We sell small household appliances under our own name and have them made under contract. We want an entry-level robot vacuum cleaner for flats with hard floors, thin rugs and pets.

1. Volume: 60,000 a year. Cost aim: 45 dollars ex works, without dock and adapter.
2. It must clean under furniture with 85 mm of clear height, and turn on the spot between chair legs 330 mm apart.
3. Mass at most 2.3 kg empty. It holds 0.3 kg of dirt and is emptied without being turned over.
4. It runs from a 14.4 V battery at 19 W on average, for 1.8 hours, at 0.3 m/s, with 1,000 Pa of suction.
5. It covers a room in rows, not at random.
6. It collects dirt to within 15 mm of a room's corner. Long hair must not stop it.
7. It crosses a 5 mm mat edge with a full load, and doesn't drive down stairs.
8. It notices furniture before it pushes with 5 N.
9. It survives a foot on the top, 200 N.
10. It uses our present dock: two sprung contacts 77.4 mm apart, 51.5 mm behind the robot's foremost point, meeting it 8.8 mm above the floor with 1 N each. The dock has an infrared beacon. The adapter gives 19 V, 0.6 A through a 5.5 x 2.1 mm plug.
11. The owner changes the battery and whatever wears by sweeping, with a small cross-head screwdriver.

The maker has a toolroom, presses for plastics and an assembly line. Around it are die casters, sheet-metal and turning shops, extruders, rubber and foam converters, heading and spring works, powder-metal firms, board assemblers, printers, and dealers in motors and cells.

## Design

**Low enough for the sofa, round enough to turn**

I start with the outline. A D-shaped body reaches corners better, but its corners swing out when it turns beside a wall. A round one turns anywhere it fits. I take a bumper radius of 150 mm and a height of 75 mm. Driving in rows needs a heading. A laser turret adds some 20 mm, which makes 95 and breaks the 85 mm limit, and it would take a large bite of the 45 dollars. A gyroscope on the main board with wheel encoders should do for rows; the gyroscope isn't in the model yet.

The wheels stand on the centre line, 230 mm apart, so the robot turns about its own middle. A caster carries the front. The dust bin takes the middle, and the fan sits behind it. The battery is four 18650 cells. Laid flat under the bin, the bay's top would come at 35.5 mm, where the bin now starts at 26.2. That costs 9 mm of 37 mm inside height. So the pack stands upright, 134 x 19.2 x 38 mm, between caster and inlet. The main board lies over it and meets it with five spring pins, without a lead.

**Hair, corners and 35 watt-hours**

The pack holds 14.4 V x 2.4 Ah = 34.6 Wh, which at 19 W lasts 1.82 h. The fan takes 12 W. A roller brush would add perhaps 3 W, which leaves 1.57 h, and it winds up hair. I leave it out, and save its motor and gearbox. Two side brushes sweep dirt to a plain inlet 71 mm wide, and a rubber lip behind it skims the floor at 0.2 mm.

Each brush turns 88 mm to the side and 85.5 mm ahead of the centre, with a radius of 80 mm. With the robot against both walls, the corner is 90 mm from the brush's axis, so about 10 mm stays unswept. A 32 mm motor at 4,800 rpm drives each through three 38:12 stages, 31.8 to 1, at 151 rpm.

The impeller is 56 mm across and turns at 15,000 rpm, so its tip runs at 44 m/s. Density times speed squared is 2,300 Pa, and the fan must turn 43% of that into suction. Air rises through a 48 x 12.7 mm mouth into the bin, passes a mesh and a pleated filter, and leaves at the rear. Foam gaskets seal both mouths of the bin.

**Grip over a mat edge**

At the limits of the brief, 2.6 kg with dirt, I reckon a fifth of the weight on the caster and 10.2 N on each wheel. To climb 5 mm, a wheel of 32.5 mm radius needs 10.2 N x 17.3 mm = 0.18 N m. Four stages of 34:12 give 64.4 to 1. At 94% a stage the motor must give 3.5 mN m, and a 3 W motor at 6,000 rpm gives 4.8. At 5,700 rpm the wheel makes 88 rpm, or 0.30 m/s. Three stages would need gears of 48 teeth, 30 mm across instead of 21, and a taller case.

Rigid wheels would hang in the air when the belly rides on an edge. So each gear case is a swinging arm, pivoted about its motor 44 mm ahead of the axle, and it falls 32 degrees, or 24 mm. A spring pulls with 4 N at 33 mm, which presses the wheel down with 3 N. Rated torque of 0.1 N m adds 1.9 N. Together that is less than the empty robot's wheel load of 6.5 to 8 N, so the body stays down on its stops. At the peak of 0.25 N m the sum is 7.8 N and the body may rise for a moment. That stays open: if the lift switch trips or the top passes 85 mm, the motors' current limit must drop.

The cases are acetal, which slides well in the ABS bearings of base and hood. Gears alternate between acetal and nylon, since like plastics wear each other. Only the wheel motor's pinion is sintered steel. The headed steel axle runs in bronze bushes. With a foot's 200 N and the robot's 10 N on one wheel, a lever of 7 mm to the middle of the bush and a 4.97 mm axle, bending is 122 MPa, against about 300 at yield for cold-drawn steel. Props under the top shell bring a foot's load to the arms' stops and outer bearings.

Three infrared sensors look down, one ahead of the caster and one ahead of each wheel, a little outboard. The front one sees an edge 39 mm before the trailing roller gets there, or 0.13 s at full speed. A dropped arm works a switch that stops the motors.

**Touching furniture**

A floating half ring covers the front and moves 3 mm. Two springs of 0.29 N/mm, fitted 2.5 mm short, hold it with 1.5 N and give 3.2 N at full travel. A switch on each side trips after about 2.6 mm. The moving robot carries 0.09 J and the springs take only 0.007 J, so a soft strip meets the furniture, and two infrared sensors behind a dark window let it slow down first.

**Moulds, and the order they allow**

At 60,000 a year the body's shells are moulded, in ABS. Openings in the top shell's wall run out at its lower edge, so its mould needs no slide. The bumper needs one, for its window and the fingers inside. Contact pads are stamped brass, and gaskets are cut from foam. Motors, pack, switches, pins, bushes, filter and jack are bought.

Everything builds up from the base: sensors, wheel arms under their hoods, brush drives, fan, main board, and the switch panel with the jack. Leads run above the base, with slack at the arms, and none goes to the top shell, which closes the body with six screws from below. Bin, lid and trim follow, then the bumper on its two rims. Battery, scraper, caster and brushes go in last, from underneath, and come out first in service. A repair inside starts with the bumper. The trim is glued over the lid's pins, so the lid isn't an owner's part.

Two magnets, 1 mm apart, hold the lid with an estimated 6 N. A finger at its rear edge then needs about 5 N, and the wheels would leave the floor at about 8. The body may rise a little on its sprung arms before that.

**Against the list**

- Cost: not costed; a priced parts list must come before the moulds. The missing roller and turret, the repeated gears and the slide-free shell serve it.
- Height: met, 75 mm under 85. Chair legs: met, within a circle of 303 mm over the strip, against 330; only bristles reach further.
- Mass: met, 2.05 kg of 2.3. Dirt: to be tested. There are about 0.3 litres ahead of the filter, and below the inlet's flap 80 cm² x 24.8 mm = 0.198 litres. That is 0.32 kg of dry sand at 1.6 kg a litre if it lies level. With the flap 5 mm lower it would be 0.16 litres, and even grit would cover the flap before 0.3 kg. The cover's finger hollow ends only 4.5 mm higher than the way out, so it lies to one side and 14 mm behind it. In the middle it would have to come within about 4 mm, to reach under the handle. But the open flap comes within about 2 mm of the bin's cover, and 0.3 kg of sand buries 20 of the filter's 30 mm, so a sample must be tried with sand and pet hair before the bin's moulds are made. Fluff fills the whole bin long before 0.3 kg, so I ask the buyer which dirt is meant. Emptied from above: met.
- Run time: to be tested. The brushes take 4.8 W, which leaves 2.2 W for wheels and logic, so carpet may cut it short; then the pack needs cells of more than 2.4 Ah. Speed: met by ratio, 0.30 m/s. Suction: to be tested.
- Rows: to be tested.
- Corner: the bristles reach to about 10 mm; pick-up there is to be tested. Hair: to be tested; the caster pulls out by hand and each brush has one screw.
- Mat edge: torque is enough, but the wheels need a friction of 0.63 at the edge. To be tested. The small caster won't take much more than 5 mm, and the brush hubs hang 4.4 mm above the floor, so an edge met at a slant may rub them first. If they catch, they must sit higher than 5 mm.
- Stairs: to be tested. Nothing looks down at the rear, so it mustn't reverse far. The instructions keep the dock at least 1 m from any stair, as the parked robot and its way back take up 0.6 m. The controller must let it back up only along the track it has just driven forwards, or by its own length off the dock. No robot may be sold before that works at the head of a stair and on leaving the dock, since 2 kg coming down a stair can hurt someone.
- Touch: 3.2 N plus the switches' own force, to be tested. The switch levers end only about 0.1 mm short of solid, less than the moulding tolerances of parts this large, so the bumper's fingers need springy tips, or the switches more overtravel, before release.
- Foot: to be tested. In the middle it lands on lid and bin, not on the props, so their bending under 200 N has to be worked out before their moulds are made.
- Dock contacts and plug: met, with pads 77.4 mm apart, 51.5 mm back and 8.8 mm up, and a 5.5 x 2.1 mm jack. The contacts' 2 N is less than the caster's 4. Homing on the beacon: to be tested. Battery and sweeping parts: met; cross-head screws hold battery cover, scraper and brushes. A worn tyre means a new wheel, which is pressed on and no job for a screwdriver; whether tyres count is a question for the buyer.
- The fan's and left brush's leads can be swapped. Both still turn then, so the final test runs each alone to catch that.

design.py (build123d, millimetres) builds the pieces and their assembly, and ends with product, the parts list, where each made piece names the folder of its shop programs. Its other words: bodies: what moves as one, the first standing still; joins: how the copies of a body hold; joints: a tree, each at 0 in the pose drawn; after: joints that move first; holds_by: the pair that keeps a setting, or hand, or load; flexible: thin and springy; stops: copies that meet at the end of a range; couples: gears, screws, belts and cables; followers: pushed along until they touch; rolls: how it runs on the floor; springs: their two ends; cables: drawn only; order: each copy with the way it comes from, and how far; show: about six seconds of the product at work; comes_out: pulls right out; along: threaded on before the wire is fixed; bends: pressed aside as the other moves; limbs: a latch, tab or flap that bends as part of its piece; yearly: how many are made in a year; spec: the ratings, loads, sizes and flows of such a product; turn: leaves its place by turning; drives: what moves each axis; tools: tool points with their payload. Part 1 of 3:

FILE: design.py
"""Round robot vacuum cleaner: two sprung drive wheels, a caster, two side brushes and a direct suction inlet."""

import functools
import math

from build123d import *

# The front is -y. The robot stands on the floor, so its weight holds both wheel arms at their upper stops; lifted, they drop.

# Moulding and screws
DRAFT = 1
FINE = 0.6  # draft of ribs, bosses and deep walls
SMALL, LARGE = 2.2, 2.9  # thread-forming screws
PILOT = {SMALL: 1.75, LARGE: 2.3}
CLEAR = {SMALL: 2.4, LARGE: 3.2}
SEAM_GAP = 0.2  # round each cover

# Body
HEIGHT = 75
BODY_R, FRONT_R, STEP_Y = 145, 139.5, 7  # the wall steps in behind the bumper
UNDER = 10  # ground clearance
WALL = 3
SLOPE_R, SLOPE, SLOPE_BLEND = 125.7, 0.6, 35  # the underside rises toward the rim
LEDGE_R, LEDGE_Z = 134, 18.5
SEAM = 24  # the top shell stands on the base
POSTS = [(67, -98.3), (133.2, 32.3), (57, 120.2)]  # body screws, on each side
POST_BORE = 7.4
POST_FOOT = 54
SKID_Y, SKID_D = 93.3, 74
LABEL, LABEL_Y, LABEL_T = (89.5, 37), 43.8, 0.25
SOCKET_AT, SOCKET_D = (51, 43.5), 7
GROOVES, GROOVE_W, GROOVE_ANGLE = 5, 6.2, 6.8
GROOVE_FIRST, GROOVE_PITCH, GROOVE_R = 74.1, 9.8, (93.8, 127)
COVER_T = 1.8

# Battery bay, charging pads and inlet
COVER_X, COVER_Y, COVER_SCREW = 67.7, (-80.7, -54.7), (46.5, -82)
PACK = (134, 19.2, 38)  # four 18650 cells, two by two, with their tabs, insulators and sleeve
PACK_Y, PACK_Z, BAY_WALL = -68.9, 14.4, 1.6
BAY, BAY_TOP = (PACK[0] + 1.6, PACK[1] + 1.5), PACK_Z + PACK[2] + 0.3 + BAY_WALL
CONTACT_X, CONTACT_PITCH, CONTACT_PLATE = -26, 2.54, (16, 6, 0.3)  # spring pins under the main board meet a plate on the pack
TONGUE_X, TONGUE_W, TONGUE_L, TONGUE_Z = 58, 10, 2.5, (11.7, 13.3)  # hold the cover's rear edge
PAD_AT, PAD_W, PAD_L, PAD_T = (38.7, -99.7), 15.4, 15.8, 0.38
PAD_SEAT, PAD_SEAT_Z, PAD_BOSS = 23, 9.2, 17
TAB_W, TAB_H, TAB_BARB = 12.4, 8, 0.4
INLET_X, INLET_Y = 35.6, (-63, -42.4)
SCRAPER_Z, LIP_Z, WING_Z, LIP_T = 13.2, 0.2, 3, 1.5  # the lip skims the floor, and its wings rise to let the bristles under
LIP_PATH = [(INLET_X, INLET_Y[1]), (36.2, -49), (41, -57.2)]
RETAINER = [(51.3, -54.4), (45, -29)]
SCRAPER_SCREWS = [(k * 24.3, -32.7) for k in (-1, 0, 1)]

# Infrared sensors: each is a bearing from +x and a distance
CLIFFS = [(-90, 135.2), (-16, 137.3), (196, 137.3)]
CLIFF_WINDOW, CLIFF_Z, CLIFF_TOP = (27.6, 6.6, 1.2), 15.5, 26
LOOKOUTS, LOOKOUT_Z = [(-74, 135.5), (-106, 135.5)], 52  # obstacle sensors
SENSOR_BOARD, OPTIC_X = (30, 8, 1.2), 7.5
TUNNEL, HOOD_PLATE, RECEIVER_BAY = (4.6, 4.6, 6), 1.2, (7.9, 6)  # the hood of an obstacle sensor
RECEIVER_AT, GUIDE_D, GUIDE_Z, GUIDE_DISH = (30, -109), 7, (63.8, 68.8, 71), 10  # all-round light guide: its foot, flange and seat

# Caster
CASTER_Y, WELL_R, WELL_TOP = -104.7, 24.5, 32.1
TRAIL, ROLLER_R, ROLLER_END_R, ROLLER_W = 8.3, 11.8, 9.5, 21
CARRIER_R, CARRIER_MOUTH, CARRIER_Z = 23.5, (35, 27.2), (10.2, 29)
ROLLER_PIN, PIN_MOUTH = (3, 28), 2.85
STEM_D, STEM_Z, STEM_NECK, STEM_NECK_Z = 4, (22.9, 24.3, 55), 3.2, (50, 51.9)
SLEEVE_D, SLEEVE_TOP, FINGERS_D = 9, 42.5, 6.6  # a closed sleeve bears the stem; four fingers above it only keep it in
CATCH_D, CATCH_Z = 3.4, (50.8, 51.1)  # the narrowest part of the stem's socket, with a ramp on each side

# Drive wheels
WHEEL_R, WHEEL_W, WHEEL_X, RIM_R = 32.5, 18, 115, 25.5
LUGS, LUG_H, LUG_W, MID_RIB = 36, 1.9, 2.9, 1.6
OPENING_X, OPENING_Y = (104.4, 125), (-38, 33.5)
NOTCH_X, NOTCH_Y = 86.2, (-26.5, 16.2)
DROP = 32  # degrees that an arm falls when the robot is lifted
CASE_X, CASE_DEEP, CASE_LID, CASE_WALL = 93.5, 11.7, 6.2, 1.7  # the seam, and the depths of case and cover
CASE_R, MOTOR_END_R = 13, 14.6
PINION_TEETH, SHIFT, BACKLASH = 12, 0.3, 0.1
PINION_BORE, BRUSH_PINION_BORE = 1.98, 1.97  # pressed on knurled 2 mm motor shafts
WHEEL_MODULE, WHEEL_TEETH = 0.6, 34  # four stages, 64.4 to 1
GEAR_W, GEAR_STEP, FIRST_GEAR, WHEEL_PINION_W = 3, 3.4, -4, 4
TRAIN_ANGLES = (144, 180, 180, 246)  # from the axle to the motor
GEAR_PIN, PIN_SEAT, PIN_START, PIN_LENGTHS = 2, 1.98, -5, (16, 16, 20)  # from the motor to the axle
AXLE_D, AXLE_END, AXLE_HEX = 4.97, 3.97, 7  # the knurl rises to 4.25 on the thin end, and so passes the gear and the outer bush
AXLE_SPAN, HEX_SPAN, WHEEL_SEAT, KNURL_SPAN = (-3.5, 29.2), (6.2, 9.4), 20, (21.5, 28.4)  # from the seam
BUSH, OUTER_BUSH, BUSH_SEATS, BUSH_BORE = (4, 8, 4), (5, 8, 4), (-3, 12.5), 7.94
TRUNNION_D, COLLAR_D = 8, 28.4  # the arm swings about its motor
HORN, HORN_R, PEG_D = (-50, 61), 3.5, 3
SPRING_X, PEG_END, ANCHOR_Y, WHEEL_SPRING = 99.2, 101.7, 10, (0.45, 5)  # wire and outside diameter
HOOD_ROOF, HOOD_ARCH, HOOD_FRONT, ARCH_X = 56.1, 68.2, -56, (104, 125.7)
HOOD_SCREWS = [(116, -46.6), (79, -4), (95.6, 24.8)]
SPIGOT_D, SPIGOT_H, FOOT_D, FOOT_H = 6, 1.2, 9.2, 4.2  # each foot of a hood is centred on the top of its boss

# Side brushes
BRUSH_AT, BRUSH_R, BRUSH_POSE = (88, -85.5), 80, (10, 45)
HUB_R, HUB_Z, ARM_R, ARM_W, ARM_Z = 11.3, (4.4, 14.5), 26.5, 5.3, (6.6, 9.6)
ARM_KNEE, ARM_SLOPE = 11.5, 12  # outside the hub the arms slope down, and press the bristles on the floor
TUFT_W, STRANDS = 12, 11
DISH_Z, RING_R, RING_Z = 16, 18.5, 13.5
BRUSH_MODULE, BRUSH_TEETH = 0.5, 38  # three stages, 31.8 to 1
BRUSH_GEAR_W, BRUSH_STEP, BRUSH_GEAR_Z, END_ROOM = 2.8, 3.2, 23.4, 0.8  # with room for the motor's end play
BOX_R, BOX_Z, BOX_LID, BOX_ANGLE = 12.1, (21.5, 34.2), 2, 75
JOURNAL_D, BRUSH_HEX, BRUSH_HEX_Z = 7, 5, 8

# Motors: can diameter, can length, shaft diameter, shaft length, boss diameter, screw pitch
WHEEL_MOTOR = (24.4, 30.8, 2, 6, 6.4, 17)  # size 370
BRUSH_MOTOR = (32, 19.5, 2, 5.6, 6.4, 16)  # size 500
FAN_MOTOR = (28, 20, 2.3, 10, 8, 19)  # brushless 2820
TERMINAL_X, TERMINAL_HOLE, ENCODER_R, ENCODER_TAB, ENCODER_T = 9, 2, 11.8, (14, 14), 1.2

# Bumper
BUMPER_R, BUMPER_Z, BUMPER_END, BUMP = 150, 18.2, -1, 3
RIM_IN, RIM_T, RIM_FLANGE = 142, 3, 139.6
RIM_SCREWS = [(34, -142.8), (110.7, -96.3), (146.3, -12)]
RIM_PEG, RIM_PEG_D = (146.6, -4.2), 2.4  # with the last screw it keeps the hook from turning the rim
RIM_DIMPLES = [(62, -133.3), (133.5, -63.3)]
SIGHT_X, SIGHT_Z = 110, (45, 65)
STRIP_X, STRIP_Z, STRIP_T = 125, (27, 37), 1.4
HOOK_X, HOOK_Y = 137.8, -6.2  # the forward stop
SWING, GUIDE_X, SKID_X = 0.75, 17.9, 133  # the bumper is guided only at the front, and a side hit swings it by so many degrees
SHOE_X = 52
RETURN_X, RETURN_Y, RETURN_Z, RETURN_SPRING = 84, (-118.8, -106.8), 25.6, (0.4, 5)
BUMP_SWITCH = (62, -113, SEAM)
BUMP_PRESSED = 5.95  # from a switch's pins to its finger, with the bumper home; a side hit, which stops short of that, trips it too
SWITCH_T, SWITCH_PITCH, SWITCH_TIP, SWITCH_PRESSED = 5.8, 6.5, 5.1, 6.1  # 13 x 6 microswitch

# Top shell and lid
SHELL_WALL, TRIM_R, TRIM_T, SHOULDER_Z, CROWN_Z = 2.6, 127.5, 1.5, 71.6, 74.7
LID_Y, LID_R, LID_T, LID_OPEN, DECK_Z = 8, 92, 3, 105, 67.5
LID_GAP = 0.5  # in shell and trim: near the hinge the lid's sides swing into it
HINGE_Y, HINGE_Z, HINGE_X, HINGE_PIN, PIN_OUT = -62, 71.35, 73, (4, 14), 5
TAIL_X, TAIL_L, TAIL_R, TAIL_DEEP = (62.5, 72.5), 14.2, 1.8, 4.3  # two tails stop the open lid
MAGNET, MAGNET_Y = (10, 2), 73
MAGNET_GAP = 1  # air between the two magnets, so that the lid opens before the robot tips
SCOOP, SCOOP_Y, SCOOP_Z = (34, 28, 8), 106, 62.5  # room for a finger under the lid's edge
BUTTON_Y, BUTTON_D, FLANGE_D, FLANGE_Z, BUZZER_AT = -98, 24, 27, (71.9, 73.1), (-32, -114)
PANEL_ANGLE, PANEL_R, PANEL_T, PANEL_SIZE, BEZEL = 27, 138, 2.1, (24, 36), (22, 31)  # high and wide
JACK_OFF, ROCKER_OFF = -7, 7.5
VENTS, VENT_PITCH, VENT_TOP = 13, 2.6, 40

# Air way, bin and fan
MOUTH, INLET_MOUTH_Y, OUTLET_MOUTH_Y, TRENCH_X = (48, 12.7), -44.9, 48.3, 33  # 4 l/s rise through a mouth at 6.6 m/s
GASKET_LAND, GASKET_T = 2.6, 3  # open-cell polyurethane foam of 4 kPa, squeezed to 2.2: both lift the bin with 3 N
BIN_X, BIN_NOSE, BIN_Y, BIN_Z, BIN_WALL = 67.5, 42.5, (-54.5, -28, 58.4), (26.2, 65.3), 2
CLIP_Y, CLIP_Z, CLIP_W, CLIP_PLAY, CLIP_TAB = (-10, 40), 54, 9, 0.1, 8
CHIMNEY_Z, FLAP_Y, FLAP_T, FLAP_OPEN = 53, -47.4, 0.4, 60  # 0.3 kg of sand lies below the flap
FRAME_Y, FILTER, PLEATS = 25.5, (124, 30, 12), 40
SEAL_W, SEAL_T = 4.8, 4  # a foam collar round the filter, squeezed by a quarter on the bin's floor, walls and cover
SEAT_X, SEAT_Y, SEAT_H = 59, (39.3, 41.5), 5  # suction presses the filter on this seat
HANDLE_Y, HANDLE_R, HANDLE_W, STUB_D = 8, 36, 10, 3
HOLLOW, HOLLOW_AT, HOLLOW_DEEP = (30, 26, 9), (24, -10), 8  # room for a finger under the handle, clear of the inlet's way out
IMPELLER_BUSH = (2.28, 5, 7.2)  # a blind brass bush, in which the shaft bottoms
FAN_Y, IMPELLER_R, EYE_R, BLADES, BLADE_ANGLE = 98, 28, 13, 7, 21.5
SCROLL_OFF, SCROLL_R, SCROLL_TOP, SCROLL_WALL, EXHAUST_Y = 4, 34, 35.5, 2, 133
FAN_FEET, FAN_LID_SCREWS = [(42, 72), (-42, 72), (-40, 112)], (100, 185, 335)

# Main board
BOARD_X, BOARD_Y, BOARD_Z, BOARD_T = 52, (-122, -58.5), 57.5, 1.6
BOARD_SCREWS = [(17, -111), (-17, -111)]
BOARD_PEGS, BOARD_HOLE = [(36, -65), (-36, -65)], 2.7  # no screw stands over the cells
SOCKET_Y = {"panel": -66.2, "wheel": -81.2, "fan": -94.2, "brush": -103.2, "corner": -113.2}  # along the side edges
SOCKET_X = {"cliff": -9, "pads": 4.4, "lookout": 19}  # along the front edge
SOCKET_PINS = {"panel": (4, 2), "wheel": (6, 2), "fan": (2, 2), "brush": (2, 2), "pads": (3, 2),
               "corner": (6, 1.25), "cliff": (3, 1.25), "lookout": (5, 1.25)}  # count and pitch: JST PH and GH
SENSOR_PITCH, ENCODER_PITCH = 1, 1.5  # the sockets of the small boards: JST SH and ZH
PADS_APART = 9  # the sockets of the two charging pads
SENSOR_PLUG_X, CLIP_X, CLIPS, CABLE_Z = 9, 78, (-22, 24), 44  # cable clips on the base

SIDES = (1, -1)  # right and left


def polar(r, angle, x=0, y=0):
    return x + r * math.cos(math.radians(angle)), y + r * math.sin(math.radians(angle))


def swung(point, angle):
    """A point of the arm, turned about the pivot."""
    y, z = point[0] - PIVOT[0], point[1] - PIVOT[1]
    return polar(math.hypot(y, z), math.degrees(math.atan2(z, y)) + angle, *PIVOT)


# Gear centres (y, z) from the axle to the motor, and what follows from them
WHEEL_STAGE = WHEEL_MODULE * (PINION_TEETH + WHEEL_TEETH) / 2
CENTRES = [(0, WHEEL_R)]
for link in TRAIN_ANGLES:
    CENTRES.append(polar(WHEEL_STAGE, link, *CENTRES[-1]))
PIVOT = CENTRES[-1]
EAR_R = 2.8
TOP_EAR = polar(14.5, 60, *CENTRES[0])  # meets the hood
STOP_EAR = swung((-29.5, UNDER + WALL + EAR_R), DROP)  # meets the base
CASE_EARS = [TOP_EAR, STOP_EAR, polar(14.3, 254, *CENTRES[0]), polar(14.3, 325, *CENTRES[0])]
HORN_FLANK = [(PIVOT[0] + 6, WHEEL_R + 19), polar(HORN_R, 20, *HORN)]  # the horn's rear edge, which meets the hood's roof
LIFT_SWITCH = (CASE_X + 1.5 - SWITCH_TIP, swung(HORN, -DROP)[0] + HORN_R + SWITCH_PRESSED, HOOD_ROOF)
BRUSH_STAGE = BRUSH_MODULE * (PINION_TEETH + BRUSH_TEETH) / 2
BOX_EARS = [(-15.3, 0), polar(19.5, 72, BRUSH_STAGE), polar(19.5, -72, BRUSH_STAGE)]
BOX_FEET = [polar(math.hypot(x, y), BOX_ANGLE + math.degrees(math.atan2(y, x)), *BRUSH_AT) for x, y in BOX_EARS]
CASTER, LUG_TOP = (0, CASTER_Y), LEDGE_Z + WALL
FAN_LID_AT = [polar(SCROLL_R + 4.2, angle, SCROLL_OFF) for angle in FAN_LID_SCREWS]
NOSE_R = HEIGHT - HINGE_Z  # the lid's hinge edge
TAIL_TIP = polar(-TAIL_L, LID_OPEN, HINGE_Y, HINGE_Z)  # (y, z) with the lid open
IMPELLER_BACK = SCROLL_TOP - 2.1
FAN_SHAFT_END = SCROLL_TOP + SCROLL_WALL - FAN_MOTOR[3]
BRUSH_SHAFT_END = BOX_Z[1] + BOX_LID - BRUSH_MOTOR[3]
PANEL_Z = SEAM + BEZEL[0] / 2
BIN_TOP = BIN_Z[1] + BIN_WALL
HANDLE_Z = BIN_TOP + 0.1 + STUB_D / 2


# ---------------------------------------------------------------- sketches and features

def outline(*corners):
    """A sketch through corners (x, y), or (x, y, radius)."""
    with BuildSketch() as sketch:
        Polygon(*[corner[:2] for corner in corners], align=None)
        for x, y, r in (corner for corner in corners if len(corner) == 3):
            fillet(sketch.vertices().sort_by_distance((x, y, 0))[0], r)
    return sketch.face()


def mirrored(*corners):
    """A sketch that is symmetric about x = 0, from the corners of its right half."""
    return outline(*corners, *[(-corner[0], *corner[1:]) for corner in reversed(corners)])


def oblong(x0, x1, y0, y1, r=0):
    with BuildSketch() as sketch:
        with Locations(((x0 + x1) / 2, (y0 + y1) / 2)):
            RectangleRounded(x1 - x0, y1 - y0, r) if r else Rectangle(x1 - x0, y1 - y0)
    return sketch.face()


def centred(w, h, r=0, x=0, y=0):
    return oblong(x - w / 2, x + w / 2, y - h / 2, y + h / 2, r)


def blended(sketch, r):
    """The sketch with its sharp inside corners rounded."""
    wire = sketch.outer_wire().offset_2d(r, Kind.INTERSECTION).offset_2d(-r, Kind.ARC)
    return Face(wire)


def hexagon(flats):
    with BuildSketch() as sketch:
        RegularPolygon(flats / 2, 6, major_radius=False)
    return sketch.face()


def prism(sketch, z0, z1, taper=0):
    """The sketch extruded from z0 to z1, up or down, and narrowing by the draft angle."""
    with BuildPart() as feature:
        extrude(sketch, amount=abs(z1 - z0), dir=(0, 0, 1))
    body = feature.solid()
    if taper:
        body = body.draft([face for face in body.faces() if abs(face.normal_at().Z) < 0.5], Plane.XY, taper)
    return Pos(0, 0, z0) * (body if z1 > z0 else body.mirror(Plane.XY))


def peg(at, d, z0, z1, draft=0):
    """A round boss or hole of diameter d at z0."""
    plane, high = Plane((*at, z0), x_dir=(0, 1, 0), z_dir=(0, 0, z1 - z0)), abs(z1 - z0)
    return Solid.make_cone(d / 2, d / 2 - high * math.tan(math.radians(draft)), high, plane) if draft else Solid.make_cylinder(d / 2, high, plane)


def lead_in(at, d, z, way, size=0.3):
    """The chamfer of a hole of diameter d whose mouth lies at z, and which runs up (1) or down (-1) from there."""
    return peg(at, d + 2 * size + 0.2, z - 0.1 * way, z + (size + 0.1) * way, 45)


def pilot(at, screw, z0, z1):
    """A cored hole for a thread-forming screw, with its mouth at z0."""
    return peg(at, PILOT[screw], z0, z1, FINE)


def rod(at, d, x0, x1):
    """A round bar along x, through (y, z)."""
    return Solid.make_cylinder(d / 2, x1 - x0, Plane((x0, *at), x_dir=(0, 1, 0), z_dir=(1, 0, 0)))


def brick(x0, x1, y0, y1, z0, z1):
    return Solid.make_box(x1 - x0, y1 - y0, z1 - z0, Plane((x0, y0, z0)))


def lengthwise(sketch, y0, y1, draft=0):
    """A sketch in (x, z) extruded from y0 to y1."""
    return Plane.XZ * prism(sketch, -y0, -y1, draft)


def turned(*corners):
    """A profile in (r, z) revolved about z."""
    with BuildPart() as feature:
        revolve(Plane.YZ * outline(*corners), Axis.Z)
    return feature.solid()


def pair(*bodies):
    """Features of the right side, with their twins on the left."""
    return [*bodies, *[body.mirror(Plane.YZ) for body in bodies]]


def cut(*bodies):
    add(list(bodies), mode=Mode.SUBTRACT)


def trim_to(body):
    add(body, mode=Mode.INTERSECT)


def twin(part, about):
    with BuildPart() as left:
        add(part.mirror(about))
    return left.part


def on_rim(angle, r, z=0):
    """A place on the rim: its x runs along the rim and its y points outward."""
    return Location((*polar(r, angle), z), (0, 0, angle - 90))


def facing(angle, r, z):
    """A place in the side wall: its z points outward and its x up."""
    return Location(Plane((*polar(r, angle), z), x_dir=(0, 0, 1), z_dir=(*polar(1, angle), 0)))


def on_brush(side, x=0, y=0, z=0, turn=0):
    """A place in a brush gearbox, whose x points from the brush to its motor."""
    return Location((side * BRUSH_AT[0], BRUSH_AT[1], 0), (0, 0, 90 - side * (90 - BOX_ANGLE))) * Location((x, y, z), (0, 0, turn))


def teeth(module, count, shift, tip=1.0):
    """Involute spur teeth of 20 degrees, the first on +x."""
    pitch, pressure = module * count / 2, math.radians(20)
    base, root, top = pitch * math.cos(pressure), pitch + module * (shift - 1.25), pitch + module * (shift + tip)
    involute = lambda a: math.tan(a) - a
    thick = module * (math.pi / 2 + 2 * shift * math.tan(pressure)) - BACKLASH / 2
    half = lambda r: math.degrees(thick / 2 / pitch + involute(pressure) - involute(math.acos(min(base / r, 1))))
    radii = [root + (top - root) * k / 5 for k in range(6)]
    with BuildSketch() as sketch:
        with BuildLine():
            for middle in (360 * k / count for k in range(count)):
                rise = [polar(r, middle - half(r)) for r in radii]
                fall = [polar(r, middle + half(r)) for r in reversed(radii)]
                Spline(*rise)
                Line(rise[-1], fall[0])
                Spline(*fall)
                Line(fall[-1], polar(root, middle + 360 / count - half(root)))
        make_face()
    return sketch.face()


@functools.cache
def pinion_teeth(module):
    return teeth(module, PINION_TEETH, SHIFT, 0.9)


@functools.cache
def wheel_teeth(module, count):
    return teeth(module, count, -SHIFT)


def meshed(angle, toward, count):
    """The angle of a pinion that lies toward that bearing from a wheel standing at this angle."""
    return toward + 180 + 180 / PINION_TEETH - (angle - toward) * count / PINION_TEETH


# ---------------------------------------------------------------- base and bottom covers

@functools.cache
def underside(lift):
    """All that lies above the plain underside, raised by lift: a flat that rises to the rim, dished round each brush."""
    with BuildPart() as form:
        add(turned((0, UNDER), (SLOPE_R, UNDER, SLOPE_BLEND), (152, UNDER + (152 - SLOPE_R) * SLOPE), (152, 90), (0, 90)))
        dish = turned((0, 5), (40, 5), (40, UNDER - 0.7), (27, UNDER + 0.6, 10), (20.5, DISH_Z, 5), (0, DISH_Z))
        cut(*pair(Pos(*BRUSH_AT) * dish))
    return Pos(0, 0, lift) * form.part


@functools.cache
def belly(inset):
    """The underside with its skid, bumper ledge and brush seats, moved into the plastic by inset."""
    with BuildPart() as form:
        add(underside(inset))
        add(Pos(0, SKID_Y) * turned((0, UNDER + 0.1 + inset), (SKID_D / 2 - inset, UNDER + 0.1 + inset), (SKID_D / 2 + 1 - inset, 20), (0, 20)))
        ledge = turned((LEDGE_R - inset - 1, 8), (160, 8), (160, LEDGE_Z + inset), (LEDGE_R - inset + 0.5, LEDGE_Z + inset))
        cut(ledge & brick(-170, 170, -170, STEP_Y + inset, 0, 40))
        ring = RING_R - 0.75 * inset
        add(pair(Pos(*BRUSH_AT) * turned((0, RING_Z + inset), (ring - 0.3, RING_Z + inset, 1.2 - inset / 4), (ring + 0.3, 23), (0, 23))))
        cut(*pair(peg(BRUSH_AT, 2 * HUB_R + 2 + 1.4 * inset, 5, DISH_Z + inset)))
    return form.part


@functools.cache
def battery_cover_plan(grow):
    with BuildSketch() as plan:
        add(oblong(-COVER_X - grow, COVER_X + grow, COVER_Y[0] - grow, COVER_Y[1] + grow, 1.5 + grow))
        with Locations(*[(side * COVER_SCREW[0], COVER_SCREW[1]) for side in SIDES]):
            Circle(4.7 + grow)
    return plan.face()


@functools.cache
def pad_cover_plan(grow):
    with BuildSketch() as plan:
        add(outline((14 - grow, COVER_Y[0] - 0.4 + grow), (14 - grow, -95 - min(grow, SEAM_GAP)), (27 - grow, -95 - min(grow, SEAM_GAP)), (26.8 - grow, -113, 30), (23.8 - grow, -136),
                    (59 + grow, -128), (51 + grow, -111, 20), (51 + grow, COVER_Y[0] - 0.4 + grow)))
        Circle(LEDGE_R - 0.8 + 5 * min(grow, SEAM_GAP), mode=Mode.INTERSECT)
        with Locations(CASTER):
            Circle(WELL_R + 1.6 - min(grow, SEAM_GAP), mode=Mode.SUBTRACT)
        with Locations(COVER_SCREW):
            Circle(5 - 3 * min(grow, SEAM_GAP), mode=Mode.SUBTRACT)
    return plan.face()


def retainer_plan(grow):
    (wing_x, wing_y), (back_x, back_y) = RETAINER
    return mirrored((wing_x + grow, wing_y - 3 * grow), (back_x + grow, back_y + grow, 7 + grow))


def wing_notches():
    return pair(brick(38.2, 44.6, LIP_PATH[-1][1] - 0.3, COVER_Y[1] + 1, 5, SCRAPER_Z))


def groove(k):
    across = GROOVE_FIRST - k * GROOVE_PITCH
    start, end = (math.sqrt(r * r - across * across) for r in GROOVE_R)
    return Rot(0, 0, -GROOVE_ANGLE) * prism(oblong(across - GROOVE_W / 2, across + GROOVE_W / 2, start, end, GROOVE_W / 2 - 0.1), UNDER - 0.2, UNDER + 4, 25)


def wheel_collar():
    """The wall round a wheel opening, with the lower halves of the arm's bearings."""
    (x0, x1), (y0, y1) = OPENING_X, OPENING_Y
    with BuildPart() as collar:
        add(prism(outline((NOTCH_X - 2.9, -61, 0.8), (109.8, -61, 0.8), (109.8, y0 - 2.7, 0.8), (x1 + 2.7, y0 - 2.7, 3), (x1 + 2.7, y1 + 2.7, 3),
                          (x0 - 2.7, y1 + 2.7, 3), (x0 - 2.7, NOTCH_Y[1] + 2.7, 0.8), (NOTCH_X - 2.9, NOTCH_Y[1] + 2.7, 3)), 8, PIVOT[1], FINE))
        cut(prism(outline((NOTCH_X - 0.4, -70), (106.2, -70), (106.2, y0 - 0.4, 0.5), (x1 + 0.4, y0 - 0.4, 0.8), (x1 + 0.4, y1 + 0.4, 0.8),
                          (x0 - 0.4, y1 + 0.4, 0.8), (x0 - 0.4, NOTCH_Y[1] + 0.4, 0.5), (NOTCH_X - 0.4, NOTCH_Y[1] + 0.4, 1.5)), PIVOT[1], 7, FINE))
        cut(brick(100, 112, -70, -53, 0, 40), rod(PIVOT, COLLAR_D + 0.3, 80, 90), rod(PIVOT, TRUNNION_D + 0.25, 104, 112))
        top = PIVOT[1] + SPIGOT_H
        boss = turned((0, 8), (SPIGOT_D / 2 + 0.21, 8), (SPIGOT_D / 2, top - 0.3), (SPIGOT_D / 2 - 0.3, top), (0, top))
        add([Pos(*at) * boss for at in HOOD_SCREWS])
    return collar.solids()


def trench_plan(grow):
    """The duct from the bin's outlet to the fan's eye."""
    front = OUTLET_MOUTH_Y - MOUTH[1] / 2 - grow
    return mirrored((TRENCH_X + grow, front, 2 + grow), (TRENCH_X + grow, 66, 10 + grow), (15 + grow, FAN_Y + 18 + grow, 14 + grow))


def slotted_stand(long, thick, low, high):
    """Two slotted posts and a web, for a plate that slides in from above."""
    with BuildPart() as stand:
        add([prism(centred(4, thick + 3.4, 0, side * (long / 2 + 0.2)), 12, high, FINE) for side in SIDES])
        add(prism(centred(long, 2.4), 12, low, FINE))
        cut(prism(centred(long + 0.6, thick + 0.15 + (high - low) / 48), high + 0.1, low, FINE))
    return stand.part


def cliff_housing():
    """It carries a cliff board, between four ribs that keep the board from turning."""
    ribs = [prism(centred(5, 1, 0, a * OPTIC_X, b * (SENSOR_BOARD[1] / 2 + 0.62)), CLIFF_TOP - 0.1, CLIFF_TOP + 1.1, 3) for a in SIDES for b in SIDES]
    return [prism(centred(32.6, 10.6, 4.5), CLIFF_Z, CLIFF_TOP, FINE), *ribs]


def caster_socket():
    """The sleeve with its four ribs, and the tube that is slit into fingers."""
    ribs = [prism(centred(*size, 0, *CASTER), WELL_TOP + 1, SLEEVE_TOP - 2, FINE) for size in ((1.7, 44), (24, 1.7))]
    return [peg(CASTER, SLEEVE_D, WELL_TOP, SLEEVE_TOP, FINE), peg(CASTER, FINGERS_D, SLEEVE_TOP - 1, STEM_NECK_Z[1] - 0.1, FINE), *ribs]


def switch_pins(x, y, z):
    return [peg((x + side * SWITCH_PITCH / 2, y), 1.92, z - 0.5, z + SWITCH_T - 2.8) for side in SIDES]


def cable_clip(y):
    return prism(centred(7.4, 2.6, 0, CLIP_X, y), 8, CABLE_Z + 5, FINE) - prism(centred(3.2, 5, 0, CLIP_X, y), CABLE_Z + 5.1, CABLE_Z - 3, FINE)


def tongue_notch():
    """Lets a tongue of the battery cover swing in over the floor."""
    return brick(TONGUE_X - TONGUE_W / 2 - 0.3, TONGUE_X + TONGUE_W / 2 + 0.3, PACK_Y + 8, COVER_Y[1] + SEAM_GAP, 5, TONGUE_Z[1] + 1.3)


def cover_plans(grow):
    return [prism(battery_cover_plan(grow), 5, 25), *pair(prism(pad_cover_plan(grow), 5, 25))]


def base_rim():
    """The rim, with the lip that locates the top shell."""
    front, rear = brick(-170, 170, -170, STEP_Y + 1, 0, 40), brick(-170, 170, STEP_Y, 170, 0, 40)
    return [turned((FRONT_R - 2.6, 12), (FRONT_R + 0.2, 12), (FRONT_R, SEAM), (FRONT_R - 2.4, SEAM)) & front,
            turned((BODY_R - 4.6, 15), (BODY_R, 15), (BODY_R, SEAM), (BODY_R - 4.4, SEAM)) & rear,
            turned((BODY_R - 4.3, SEAM), (BODY_R - 2.8, SEAM), (BODY_R - 2.9, SEAM + 2.5), (BODY_R - 4.2, SEAM + 2.5)) & brick(-170, 170, STEP_Y + 3.2, 170, 0, 40),
            *pair(brick(FRONT_R - 2, BODY_R - 2, STEP_Y, STEP_Y + 2.4, 12, SEAM),
                  peg(BRUSH_AT, 2 * RING_R + 1.2, 8, LUG_TOP - 0.3) - peg((0, 0), 2 * FRONT_R - 2, 0, 40))]


def base_lugs():
    """The lugs on which the bumper slides, and those that stop it."""
    return pair(peg((0, 0), 288.2, LEDGE_Z, LUG_TOP) & brick(SHOE_X - 6, SHOE_X + 6, -150, -127.5, 0, 40), brick(FRONT_R - 2, HOOK_X + 4, HOOK_Y - 8, HOOK_Y, LEDGE_Z, LUG_TOP))


def base_housings():
    """Battery bay, caster well with its snap socket, the two ducts and the wheel collars."""
    return [prism(centred(BAY[0] + 2 * BAY_WALL, BAY[1] + 2 * BAY_WALL, 2.5, 0, PACK_Y), 8, BAY_TOP, FINE),
            peg(CASTER, 2 * WELL_R + 4.2, 8, WELL_TOP + 2.4, FINE), *caster_socket(),
            prism(oblong(-38, 38, -58, INLET_Y[1] + 2.4, 2.5), 8, SEAM, FINE), prism(centred(MOUTH[0] + 2 * GASKET_LAND + 0.4, MOUTH[1] + 2 * GASKET_LAND + 0.4, 3, 0, INLET_MOUTH_Y), 8, SEAM, FINE),
            prism(trench_plan(2.3), 8, SEAM - SCROLL_WALL, FINE) - prism(trench_plan(0), SEAM - SCROLL_WALL, 7, FINE),
            *pair(*wheel_collar())]


def base_ribs():
    """The ribs that stiffen the floor."""
    across = [prism(centred(2 * x, 1.7, 0, 0, y), 8, 21.5, FINE) for x, y in ((NOTCH_X - 2, -14), (NOTCH_X - 2, 10), (OPENING_X[0] - 2, 32))]
    along = [prism(oblong(x - 0.85, x + 0.85, y0, y1), 8, 21, FINE) for x, y0, y1 in ((20, -14, 40.5), (43, -14, 32), (66, -14, 124.8), (98, 32, 102))]
    return [*across, *pair(*along, prism(oblong(28, 116, 80, 81.7), 8, 20, FINE), prism(oblong(34, 130.5, 54, 55.7), 8, 20, FINE))]


def base_bosses():
    """Screw towers, bosses, cable clips and the stands of sensors, switches, springs and the switch panel."""
    (x, y, z), (long, high, thick) = BUMP_SWITCH, SENSOR_BOARD
    return [*pair(*[peg(at, POST_BORE + 3, 8, POST_FOOT, FINE) for at in POSTS], brick(OPENING_X[1] + 1.5, POSTS[1][0], POSTS[1][1] - 1.5, POSTS[1][1] + 0.5, 8, PIVOT[1] - 0.2),
                  *[peg(at, 5.2, 8, BOX_Z[1] - BOX_LID, FINE) for at in BOX_FEET], peg(COVER_SCREW, 5.6, 8, 21, FINE), peg(COVER_SCREW, 11, 8, 15),
                  peg(PAD_AT, 8.4, 8, PAD_BOSS + 1.6, FINE), peg(SOCKET_AT, SOCKET_D + 4, 8, 18, FINE), *map(cable_clip, CLIPS),
                  *[peg((x + side * SWITCH_PITCH / 2, y), 4.2, 8, z, FINE) for side in SIDES], *switch_pins(x, y, z),
                  prism(oblong(RETURN_X - 4.8, RETURN_X + 4.8, RETURN_Y[1] - 4, RETURN_Y[1] + 2.2, 0.8), 8, RETURN_Z + 3.2, FINE)),
            *[prism(oblong(x - 2.5, x + 2.5, y - 4.5, y + 2.5, 1.8), 8, 21, FINE) for x, y in SCRAPER_SCREWS],
            *[peg(at, 6.2, 8, SEAM - SCROLL_WALL, FINE) for at in FAN_FEET],
            *[peg(at, 5.2, WELL_TOP + 1, BOARD_Z, FINE) for at in BOARD_SCREWS],
            *[peg(at, 4.2, BAY_TOP - 1, BOARD_Z, FINE) + peg(at, BOARD_HOLE - 0.3, BAY_TOP, BOARD_Z + BOARD_T - 0.2) for at in BOARD_PEGS],
            *[on_rim(*at) * slotted_stand(long, thick + HOOD_PLATE, LOOKOUT_Z - high / 2, LOOKOUT_Z + high / 2) for at in LOOKOUTS],
            on_rim(PANEL_ANGLE, PANEL_R - PANEL_T / 2) * slotted_stand(PANEL_SIZE[1], PANEL_T, SEAM, SEAM + BEZEL[0])]


def base_recesses():
    """What shows underneath: the seats of covers, scraper and label, the grooves, the gate mark, two sockets and two slots in the ledge."""
    return [*[plan - underside(COVER_T) for plan in cover_plans(SEAM_GAP)], prism(retainer_plan(SEAM_GAP), 5, SCRAPER_Z), *wing_notches(),
            prism(centred(LABEL[0] + 0.6, LABEL[1] + 0.6, 1, 0, LABEL_Y), 5, UNDER + LABEL_T + 0.1),
            turned((2, 9), (6.3, 9), (6.3, UNDER + 0.6), (2.8, UNDER + 1.2), (2, UNDER + 1.2)),
            *pair(on_rim(-76.8, 137.4) * prism(centred(9, 2.4, 1.1), LEDGE_Z - 0.1, LEDGE_Z + 1, 3)),
            *pair(peg(COVER_SCREW, 7.8, 5, SCRAPER_Z), peg(PAD_AT, 5, 5, PAD_BOSS, FINE), *[groove(k) - underside(1.2) for k in range(GROOVES)],
                  Pos(*SOCKET_AT) * turned((0, 9), (5.3, 9), (5.3, UNDER + 0.6), (SOCKET_D / 2, UNDER + 1.4), (SOCKET_D / 2 - 0.1, 16), (0, 16)))]


def base_openings():
    """Wheel openings, caster well, battery bay, inlet and sensor windows."""
    (x0, x1), (y0, y1), (long, wide, thick), r = OPENING_X, OPENING_Y, CLIFF_WINDOW, STEM_D / 2
    wheel = outline((x0, y0), (x1, y0, 0.6), (x1, y1, 0.6), (x0, y1, 0.6), (x0, NOTCH_Y[1], 0.6), (NOTCH_X, NOTCH_Y[1], 1.5), (NOTCH_X, NOTCH_Y[0], 1.5), (x0, NOTCH_Y[0]))
    well = turned((0, 8), (WELL_R, 8), (WELL_R - 0.25, WELL_TOP, 1), (r + 0.5, WELL_TOP), (r + 0.12, WELL_TOP + 0.5),
                  (r + 0.04, STEM_NECK_Z[0]), *[(CATCH_D / 2, z) for z in CATCH_Z], (r + 0.15, STEM_NECK_Z[1]), (0, STEM_NECK_Z[1]))
    slits = [Pos(*CASTER) * Rot(0, 0, turn) * prism(centred(SLEEVE_D + 1, 1.3), STEM_NECK_Z[1], SLEEVE_TOP, FINE) for turn in (45, 135)]
    return [*pair(prism(wheel, 5, 17.5)), Pos(*CASTER) * well, *slits,
            prism(centred(*BAY, 0.8, 0, PACK_Y), 8, BAY_TOP - BAY_WALL, FINE), prism(centred(CONTACT_PLATE[0] + 3, CONTACT_PLATE[1] + 2, 1, CONTACT_X, PACK_Y), 45, 60),
            prism(oblong(-INLET_X, INLET_X, *INLET_Y), 5, SCRAPER_Z), prism(oblong(-INLET_X, INLET_X, PACK_Y + BAY[1] / 2 + BAY_WALL, INLET_Y[1], 2), 12, SEAM - 2.2, FINE),
            prism(centred(*MOUTH, 2, 0, INLET_MOUTH_Y), SEAM + 0.1, SCRAPER_Z + 2.3, FINE),
            *[on_rim(*at) * prism(centred(long + 0.1, wide + 0.1, 3), 5, CLIFF_Z + thick) for at in CLIFFS],
            *[on_rim(*at) * prism(centred(9.6, 5.2, 2, side * OPTIC_X), CLIFF_TOP + 0.1, CLIFF_Z + 0.5, FINE) for at in CLIFFS for side in SIDES]]


def base_holes():
    """Screw holes, spring pockets, and the slots for the pads' leads, the cover's tongues, the bumper's hooks and the switch panel."""
    return [*pair(*[peg(at, POST_BORE, 8, POST_FOOT - 2.2, FINE) for at in POSTS], *[peg(at, CLEAR[LARGE], 20, POST_FOOT + 1) for at in POSTS],
                  *[pilot(at, LARGE, PIVOT[1] + SPIGOT_H, 16) for at in HOOD_SCREWS], *[pilot(at, SMALL, BOX_Z[1] - BOX_LID, 20.8) for at in BOX_FEET],
                  brick(HOOK_X - 2.1, 150, HOOK_Y, HOOK_Y + 8, LEDGE_Z - 1, SEAM + 1),
                  peg(BRUSH_AT, JOURNAL_D + 3.8, 10, 22), peg(polar(BRUSH_STAGE, BOX_ANGLE, *BRUSH_AT), 6.4, BOX_Z[0] - 3, 22),
                  tongue_notch(), prism(centred(TONGUE_W + 0.6, 2 * TONGUE_L + 1, 0, TONGUE_X, COVER_Y[1] + SEAM_GAP + 0.5), TONGUE_Z[0] - 0.1, TONGUE_Z[1] + 1.3),
                  pilot(COVER_SCREW, SMALL, SCRAPER_Z, 19.6), peg(PAD_AT, CLEAR[SMALL], 15, 20),
                  prism(oblong(RETURN_X - 2.9, RETURN_X + 2.9, -125, RETURN_Y[1] + 0.04), RETURN_Z + 3.3, RETURN_Z - 2.7, FINE),
                  *[prism(centred(TAB_W + 2, 5, 0.8, PAD_AT[0], PAD_AT[1] + side * PAD_L / 2), 5, 16) for side in SIDES]),
            on_rim(PANEL_ANGLE, PANEL_R) * brick(-BEZEL[1] / 2 - 0.8, BEZEL[1] / 2 + 0.8, 0, 8, SEAM, SEAM + 4),
            *[pilot(at, SMALL, SCRAPER_Z, 19.6) for at in SCRAPER_SCREWS], *[pilot(at, LARGE, SEAM - SCROLL_WALL, 13.5) for at in FAN_FEET],
            *[pilot(at, SMALL, BOARD_Z, BOARD_Z - 9) for at in BOARD_SCREWS], *[on_rim(*at) * pilot((0, 0), SMALL, CLIFF_TOP, 18.2) for at in CLIFFS]]


def make_base():
    with BuildPart() as base:
        # The floor, thicker behind the covers' recesses
        add([peg((0, 0), 2 * FRONT_R - 2, 8, SEAM - 1), peg((0, 0), 2 * BODY_R - 4, 8, SEAM - 1) & brick(-170, 170, STEP_Y + 0.5, 170, 0, 40)])
        cut(belly(WALL))
        add([*[plan - underside(COVER_T + 2.2) for plan in cover_plans(2)], prism(retainer_plan(2), 8, SCRAPER_Z + 2.2), *base_rim()])
        add([*base_housings(), *base_ribs(), *base_bosses()])
        trim_to(belly(0))
        add([*base_lugs(), *[on_rim(*at) * part for at in CLIFFS for part in cliff_housing()]])
        cut(*base_recesses(), *base_openings(), *base_holes())
    return base.part


def make_label():
    with BuildPart() as label:
        with BuildSketch():
            RectangleRounded(*LABEL, 0.7)
        extrude(amount=LABEL_T)
    return label.part


def inlet_notch():
    return oblong(-INLET_X, INLET_X, INLET_Y[0], -40, 7)


def make_battery_cover():
    front, back = INLET_Y[0], PACK_Y + BAY[1] / 2 - 0.3
    with BuildPart() as cover:
        add(prism(battery_cover_plan(0), 8, 20))
        cut(underside(COVER_T))
        add([peg((side * COVER_SCREW[0], COVER_SCREW[1]), 7.4, 9, SCRAPER_Z) for side in SIDES])
        add([prism(centred(1.4, PACK[1] - 1, 0, x, PACK_Y), 9, PACK_Z, FINE) for x in (-54, -42, 42, 54)])  # ribs under the pack
        trim_to(underside(0))
        add(Plane.YZ * prism(outline((front - 2.2, UNDER + 1), (back, UNDER + 1), (back, PACK_Z), (back - 2.2, PACK_Z)), -INLET_X - 2, INLET_X + 2))  # ramp into the inlet
        under_ramp = Plane.YZ * prism(outline((front - 1, 5), (front - 1, UNDER), (back, PACK_Z - 1.2), (back, 20), (-40, 20), (-40, 5)), -40, 40)
        cut(prism(inlet_notch(), 5, 20) & under_ramp, *wing_notches(), peg(CASTER, 2 * WELL_R + 0.1, 5, 20))
        add(Plane.YZ * prism(outline((-79.3, UNDER + 0.5), (-77.5, UNDER - 1.2), (-73.6, UNDER - 1.2), (-71.8, UNDER + 0.5)), -1.6, 1.6))  # skid rib
        edge, (low, high) = COVER_Y[1], TONGUE_Z
        tongue = outline((edge - 2.5, UNDER + 1), (edge, UNDER + 1), (edge, low), (edge + TONGUE_L, low), (edge + TONGUE_L, high - 0.7), (edge + TONGUE_L - 0.8, high), (edge - 1.3, high), (edge - 2.5, low))
        add(pair(Plane.YZ * prism(tongue, TONGUE_X - TONGUE_W / 2, TONGUE_X + TONGUE_W / 2)))
        with Locations(*[Location((side * COVER_SCREW[0], COVER_SCREW[1], UNDER), (180, 0, 0)) for side in SIDES]):
            CounterBoreHole(CLEAR[SMALL] / 2, 2.4, 1.8)
    return cover.part

@functools.cache
def make_right_pad_cover():
    with BuildPart() as cover:
        add(prism(pad_cover_plan(0), 8, 20))
        cut(underside(COVER_T))
        trim_to(underside(0))
        add(prism(centred(PAD_SEAT + 1.2, PAD_SEAT + 1.2, 2.6, *PAD_AT), UNDER + 1.4, PAD_SEAT_Z, 25))
        add(peg(PAD_AT, 4.7, UNDER + 1, PAD_BOSS, FINE))
        cut(pilot(PAD_AT, SMALL, PAD_BOSS, UNDER + 0.8))
        cut(*[prism(centred(TAB_W + 0.1, 1.2, 0, PAD_AT[0], PAD_AT[1] + side * (PAD_L / 2 - 0.5)), 5, 16) for side in SIDES])
    return cover.part


def make_left_pad_cover():
    return twin(make_right_pad_cover(), Plane.YZ)


def pad_tab():
    """Half of a tab's outline as (x, height over the pad's face): a barb catches behind the pad cover."""
    catch = PAD_T + UNDER + COVER_T - PAD_SEAT_Z + 0.15
    return [(TAB_W / 2, catch), (TAB_W / 2 + TAB_BARB, catch), (TAB_W / 2 + TAB_BARB, catch + 0.5), (TAB_W / 2 - 1, TAB_H)]


def make_charging_pad():
    half, bend = PAD_L / 2, 2 * PAD_T
    with BuildPart() as pad:
        section = mirrored((half, 0, bend), (half, TAB_H), (half - PAD_T, TAB_H), (half - PAD_T, PAD_T, PAD_T))
        add(Plane.YZ * prism(section, -PAD_W / 2, PAD_W / 2))
        trim_to(lengthwise(mirrored((TAB_W / 2, -1), *pad_tab()), -PAD_L, PAD_L))
        add(prism(centred(PAD_W, PAD_L - 2 * bend - 0.6, 1.4), 0, PAD_T))  # the corners stop short of the bends
    return pad.part


def lip_plan(back):
    """All that lies ahead of the scraper's lip, moved back by so much."""
    (x0, y0), (x1, y1), (x2, y2) = LIP_PATH
    return mirrored((x0 + back, y0 + back, 2 + back), (x1 + back, y1, 8), (x2 + 1.15 * back, y2 - (0 if back else 0.01)))


def make_scraper():
    with BuildPart() as scraper:
        add(prism(lip_plan(LIP_T), LIP_Z, SCRAPER_Z))
        add(prism(oblong(-33, 33, INLET_Y[1] + 1, INLET_Y[1] + 5.5, 1), SCRAPER_Z - 1.3, SCRAPER_Z))  # clamped foot
        cut(prism(lip_plan(0), 0, 20), Plane.YZ * prism(outline((INLET_Y[1] - 2, LIP_Z - 0.1), (LIP_PATH[-1][1] - 1, WING_Z), (LIP_PATH[-1][1] - 1, LIP_Z - 0.1)), -50, 50))
    return scraper.part


def make_scraper_retainer():
    with BuildPart() as retainer:
        add(prism(retainer_plan(0), SCRAPER_Z, UNDER, DRAFT))
        cut(prism(lip_plan(LIP_T + 0.1), 5, 20), prism(oblong(-33.4, 33.4, INLET_Y[1], INLET_Y[1] + 5.9, 1), SCRAPER_Z - 1.15, 20))
        with Locations(*[Location((*at, UNDER), (180, 0, 0)) for at in SCRAPER_SCREWS]):
            CounterBoreHole(CLEAR[SMALL] / 2, 2.3, 1.9)
    return retainer.part


def make_cliff_window():
    long, wide, thick = CLIFF_WINDOW
    with BuildPart() as window:
        with BuildSketch():
            RectangleRounded(long, wide, 2.95)
        extrude(amount=thick)
    return window.part


# ---------------------------------------------------------------- caster

def barrel(grow):
    """The roller's shape, seen from above."""
    half = ROLLER_W / 2 + grow
    with BuildSketch() as plan:
        with BuildLine():
            for side in SIDES:
                ThreePointArc((-half, side * (ROLLER_END_R + grow)), (0, side * (ROLLER_R + grow)), (half, side * (ROLLER_END_R + grow)))
                Line((side * half, -ROLLER_END_R - grow), (side * half, ROLLER_END_R + grow))
        make_face()
    return plan.face()


def make_caster_carrier():
    (low, top), (wide, long), roof = CARRIER_Z, CARRIER_MOUTH, STEM_Z[1] + 0.1
    bowl = lambda t: turned((0, 12 + t), (CARRIER_R - 0.2 - t, 12 + t, 14.5 - t), (CARRIER_R - t, top + t), (0, top + t))
    fork = lambda t, z: prism(centred(wide + 0.4 - 2 * t, long + 0.4 - 2 * t, 13.2 - t, 0, -TRAIL), top + t - 0.5, z, FINE)
    with BuildPart() as carrier:
        add([bowl(0), fork(0, low)])
        cut(bowl(1.8), fork(1.8, ROLLER_R + 3))  # cored from above
        add(Pos(0, -TRAIL) * prism(barrel(2.2), low + 2, roof + 1.8, FINE) & fork(0.5, low))
        add(peg((0, 0), 8, roof + 1, WELL_TOP - 0.1, FINE))
        cut(Pos(0, -TRAIL) * prism(barrel(0.7), low - 1, roof, FINE), peg((0, 0), STEM_D + 0.15, roof - 1, 40))
        d, pin_l = ROLLER_PIN
        mouth = mirrored((PIN_MOUTH / 2 + 0.6, low - 0.1), (PIN_MOUTH / 2, low + 0.9), (PIN_MOUTH / 2, ROLLER_R))
        cut(rod((-TRAIL, ROLLER_R), d, -pin_l / 2 - 0.2, pin_l / 2 + 0.2), Pos(0, -TRAIL) * (Plane.YZ * prism(mouth, -pin_l / 2 - 0.2, pin_l / 2 + 0.2)))
    return carrier.part


def make_caster_roller():
    half, bore = ROLLER_W / 2, ROLLER_PIN[0] / 2 + 0.06
    with BuildPart() as roller:
        revolve(Rot(0, 90, 0) * (barrel(0) & oblong(-20, 20, bore, 20)).face(), Axis.Z)
        add(peg((0, 0), 6.6, -half - 0.5, half + 0.5))  # rubbing faces
        cut(turned((0, -half - 1), (bore + 0.12, -half - 1), (bore, 0), (bore + 0.12, half + 1), (0, half + 1)))
        cut(*[turned((3.6, side), (7.7, side), (7.9, side * (half + 1)), (3.4, side * (half + 1))) for side in SIDES])  # cored from both ends
    return roller.part


def stem_profile(neck=True):
    (foot, head, tip), r = STEM_Z, STEM_D / 2
    waist = [(r, STEM_NECK_Z[0]), (STEM_NECK / 2, STEM_NECK_Z[0]), (STEM_NECK / 2, STEM_NECK_Z[1] - 0.3), (r, STEM_NECK_Z[1] + 0.1)]
    return [(0, foot), (3.1, foot), (3.4, foot + 0.3), (3.4, head), (r, head), *(waist if neck else []), (r, tip - 1.2), (r - 0.6, tip), (0, tip)]


def make_caster_stem():
    with BuildPart() as stem:
        add(turned(*stem_profile()))
    return stem.part


# ---------------------------------------------------------------- wheel modules
# A gear case has its origin on the axle, in the seam: x along the robot's y, y up, z outboard.

def in_case(point):
    return point[0], point[1] - WHEEL_R


@functools.cache
def case_plan(grow):
    axle, third, _, first, motor = map(in_case, CENTRES)
    with BuildSketch() as plan:
        for (x0, y0), (x1, y1) in ((axle, third), (third, first), (first, motor)):
            with Locations(((x0 + x1) / 2, (y0 + y1) / 2)):
                SlotCenterToCenter(math.hypot(x1 - x0, y1 - y0), 2 * (CASE_R + grow), rotation=math.degrees(math.atan2(y1 - y0, x1 - x0)))
        with Locations(motor):
            Circle(MOTOR_END_R + grow)
    return blended(plan.face(), 2 - grow)


def gear_faces(k):
    """Where cluster gear k (0 next to the motor) begins and ends along its pin."""
    start = FIRST_GEAR + k * GEAR_STEP
    return start, start + 2 * GEAR_STEP


def gear_places():
    return [in_case(at) for at in CENTRES[3:0:-1]]


@functools.cache
def make_right_gear_case():
    floor, axle, motor, horn = CASE_DEEP - CASE_WALL, (0, 0), in_case(PIVOT), in_case(HORN)
    with BuildPart() as case:
        add(prism(case_plan(0), 0, CASE_DEEP, FINE))
        add([peg(in_case(at), 2 * EAR_R, 0, CASE_DEEP - 0.01, FINE) for at in CASE_EARS])
        add([prism(outline((horn[0] - HORN_R, horn[1]), (motor[0] - 7, 14), *[in_case(at) for at in HORN_FLANK]), 0, 3), peg(horn, 2 * HORN_R + 0.02, 0, 3)])  # spring horn
        add(peg(horn, PEG_D + 0.1, 2, PEG_END - CASE_X, FINE))
        add(peg(gear_places()[-1], 5.2, floor, PIN_START + PIN_LENGTHS[-1] + 1.2, FINE))  # seats the last pin, inside the wheel
        add([peg(axle, BUSH[1] + 6, floor, BUSH_SEATS[1] + BUSH[2] + 1.2, FINE), peg(motor, 11.5, floor, CASE_DEEP + 0.65), peg(motor, TRUNNION_D, floor, CASE_DEEP + 5, FINE)])
        cut(prism(case_plan(-CASE_WALL - 0.1), -0.01, floor, FINE))
        add([peg(at, 5.2, floor + 0.5, gear_faces(k)[1] + 0.15, FINE) for k, at in enumerate(gear_places())])
        cut(turned((0, floor - 1), (5.4, floor - 1), (5.4, BUSH_SEATS[1] - 0.3), (BUSH[1] / 2 + 0.3, BUSH_SEATS[1] - 0.3), (BUSH_BORE / 2, BUSH_SEATS[1]),
                   (BUSH_BORE / 2, BUSH_SEATS[1] + BUSH[2]), (AXLE_D / 2 + 0.4, BUSH_SEATS[1] + BUSH[2]), (AXLE_D / 2 + 0.4, 25), (0, 25)))
        cut(peg(motor, TRUNNION_D - 3.6, floor - 1, CASE_DEEP + 3.4, FINE))
        for k, at in enumerate(gear_places()):  # the knurl of each pin lies wholly in its seat
            cut(peg(at, PIN_SEAT, 0, PIN_START + PIN_LENGTHS[k]), peg(at, GEAR_PIN + 0.2, 0, 7, FINE), lead_in(at, GEAR_PIN + 0.1, gear_faces(k)[1] + 0.15, 1))
        cut(*[pilot(in_case(at), SMALL, 0, floor) for at in CASE_EARS])
    return case.part


def seam_tongue(at, r, angle):
    """Stands inside the cover's wall, and leads the case onto it."""
    wall = r - CASE_WALL - 0.1
    section = outline((wall - 1.3, CASE_WALL - CASE_LID - 0.5), (wall + 0.4, CASE_WALL - CASE_LID - 0.5), (wall + 0.4, 0), (wall - 0.15, 0), (wall - 0.17, 0.8), (wall - 0.6, 2.3), (wall - 1.2, 2.3))
    return Pos(*at) * Rot(0, 0, angle) * (lengthwise(section, -2, 2) & prism(centred(4, 2.4, 0, wall), -CASE_LID, 3, FINE))


@functools.cache
def make_right_gear_cover():
    floor, motor = CASE_WALL - CASE_LID, in_case(PIVOT)
    d, _, _, _, boss, pitch = WHEEL_MOTOR
    with BuildPart() as cover:
        add(prism(case_plan(0), 0, -CASE_LID, FINE))
        add([peg(in_case(at), 2 * EAR_R, 0, 2 - CASE_LID, FINE) for at in CASE_EARS])
        add(peg(motor, COLLAR_D, floor, -CASE_LID - 4.3, FINE))
        cut(prism(case_plan(-CASE_WALL - 0.1), 0.01, floor, FINE), peg(motor, d + 0.3, -CASE_LID - 5, -CASE_LID, FINE))
        cut(*[peg(in_case(at), 4.6, 2 - CASE_LID, -CASE_LID - 1) for at in CASE_EARS])
        add([peg(at, 5.2, floor - 0.5, gear_faces(k)[0] - 0.15, FINE) for k, at in enumerate(gear_places())])
        add(peg((0, 0), BUSH[1] + 3.6, floor - 0.5, BUSH_SEATS[0] + BUSH[2] + 0.3, FINE))
        cut(turned((0, floor), (2.6, floor), (2.6, BUSH_SEATS[0]), (BUSH_BORE / 2, BUSH_SEATS[0]), (BUSH_BORE / 2, BUSH_SEATS[0] + BUSH[2]),
                   (BUSH[1] / 2 + 0.5, BUSH_SEATS[0] + BUSH[2] + 0.5), (0, BUSH_SEATS[0] + BUSH[2] + 0.5)))
        cut(peg(motor, boss + 0.1, -8, 0), *[peg((motor[0] + side * pitch / 2, motor[1]), 2.2, -8, 0) for side in SIDES])
        add([*[seam_tongue(motor, MOTOR_END_R, angle) for angle in (150, 215, 290)], *[seam_tongue((0, 0), CASE_R, angle) for angle in (30, 290)]])
        cut(*[peg(at, GEAR_PIN + 0.04, PIN_START - 0.2, 5) for at in gear_places()], *[peg(in_case(at), CLEAR[SMALL], -8, 1) for at in CASE_EARS])
        cut(*[lead_in(at, GEAR_PIN + 0.04, gear_faces(k)[0] - 0.15, -1) for k, at in enumerate(gear_places())])
    return cover.part


def make_left_gear_case():
    return twin(make_right_gear_case(), Plane.XY)


def make_left_gear_cover():
    return twin(make_right_gear_cover(), Plane.XY)


def make_pinion(module, width, bore):
    with BuildPart() as pinion:
        extrude(pinion_teeth(module), amount=width)
        Hole(bore / 2)
    return pinion.part


def make_wheel_pinion():
    """Each pinion is pressed on until it is flush with the end of its shaft."""
    return make_pinion(WHEEL_MODULE, WHEEL_PINION_W, PINION_BORE)


def make_brush_pinion():
    return make_pinion(BRUSH_MODULE, BRUSH_GEAR_W + 0.3, BRUSH_PINION_BORE)


@functools.cache
def make_cluster(module, count, width, length, collar=0):
    with BuildPart() as gear:
        extrude(wheel_teeth(module, count), amount=width)
        extrude(pinion_teeth(module), amount=length)
        if collar:
            add(peg((0, 0), 8.4, 0, width + collar))  # keeps the next gear down
        Hole(GEAR_PIN / 2 + 0.05)
        cut(lead_in((0, 0), GEAR_PIN + 0.1, *((0, 1) if collar else (length, -1))))  # at the end that meets the pin
    return gear.part


def make_cluster_gear():
    return make_cluster(WHEEL_MODULE, WHEEL_TEETH, GEAR_W, 2 * GEAR_STEP)


def make_middle_gear():
    return make_cluster(WHEEL_MODULE, WHEEL_TEETH, GEAR_W, 2 * GEAR_STEP)


def make_brush_first_gear():
    return make_cluster(BRUSH_MODULE, BRUSH_TEETH, BRUSH_GEAR_W, 2 * BRUSH_STEP - 0.1 + END_ROOM, END_ROOM)


def make_brush_second_gear():
    return make_cluster(BRUSH_MODULE, BRUSH_TEETH, BRUSH_GEAR_W, 2 * BRUSH_STEP - 0.1)


def make_axle_gear():
    with BuildPart() as gear:
        add(prism(wheel_teeth(WHEEL_MODULE, WHEEL_TEETH), HEX_SPAN[0], HEX_SPAN[0] + GEAR_STEP))
        add(peg((0, 0), 10, HEX_SPAN[0] + 1, BUSH_SEATS[1] - 0.7))
        add(peg((0, 0), 7.4, HEX_SPAN[0] + 1, BUSH_SEATS[1] - 0.15))
        cut(prism(hexagon(AXLE_HEX + 0.04), 0, HEX_SPAN[1]), peg((0, 0), AXLE_D - 0.04, 0, 20), lead_in((0, 0), AXLE_D - 0.04, HEX_SPAN[1], 1))
    return gear.part


def axle_profile(collar_r):
    """One shoulder keeps the inner bush in its seat, and the other stops the wheel; the knurl beyond it is not drawn."""
    (start, end), r, thin, face = AXLE_SPAN, AXLE_D / 2, AXLE_END / 2, BUSH_SEATS[0] + BUSH[2] + 0.4
    collar = [(r, HEX_SPAN[0]), (collar_r, HEX_SPAN[0]), (collar_r, HEX_SPAN[1]), (r, HEX_SPAN[1])]
    return [(0, start), (thin - 0.3, start), (thin, start + 0.3), (thin, face), (r, face), *collar,
            (r, WHEEL_SEAT - 0.15), (r - 0.15, WHEEL_SEAT), (thin, WHEEL_SEAT), (thin, end - 0.4), (thin - 0.4, end), (0, end)]
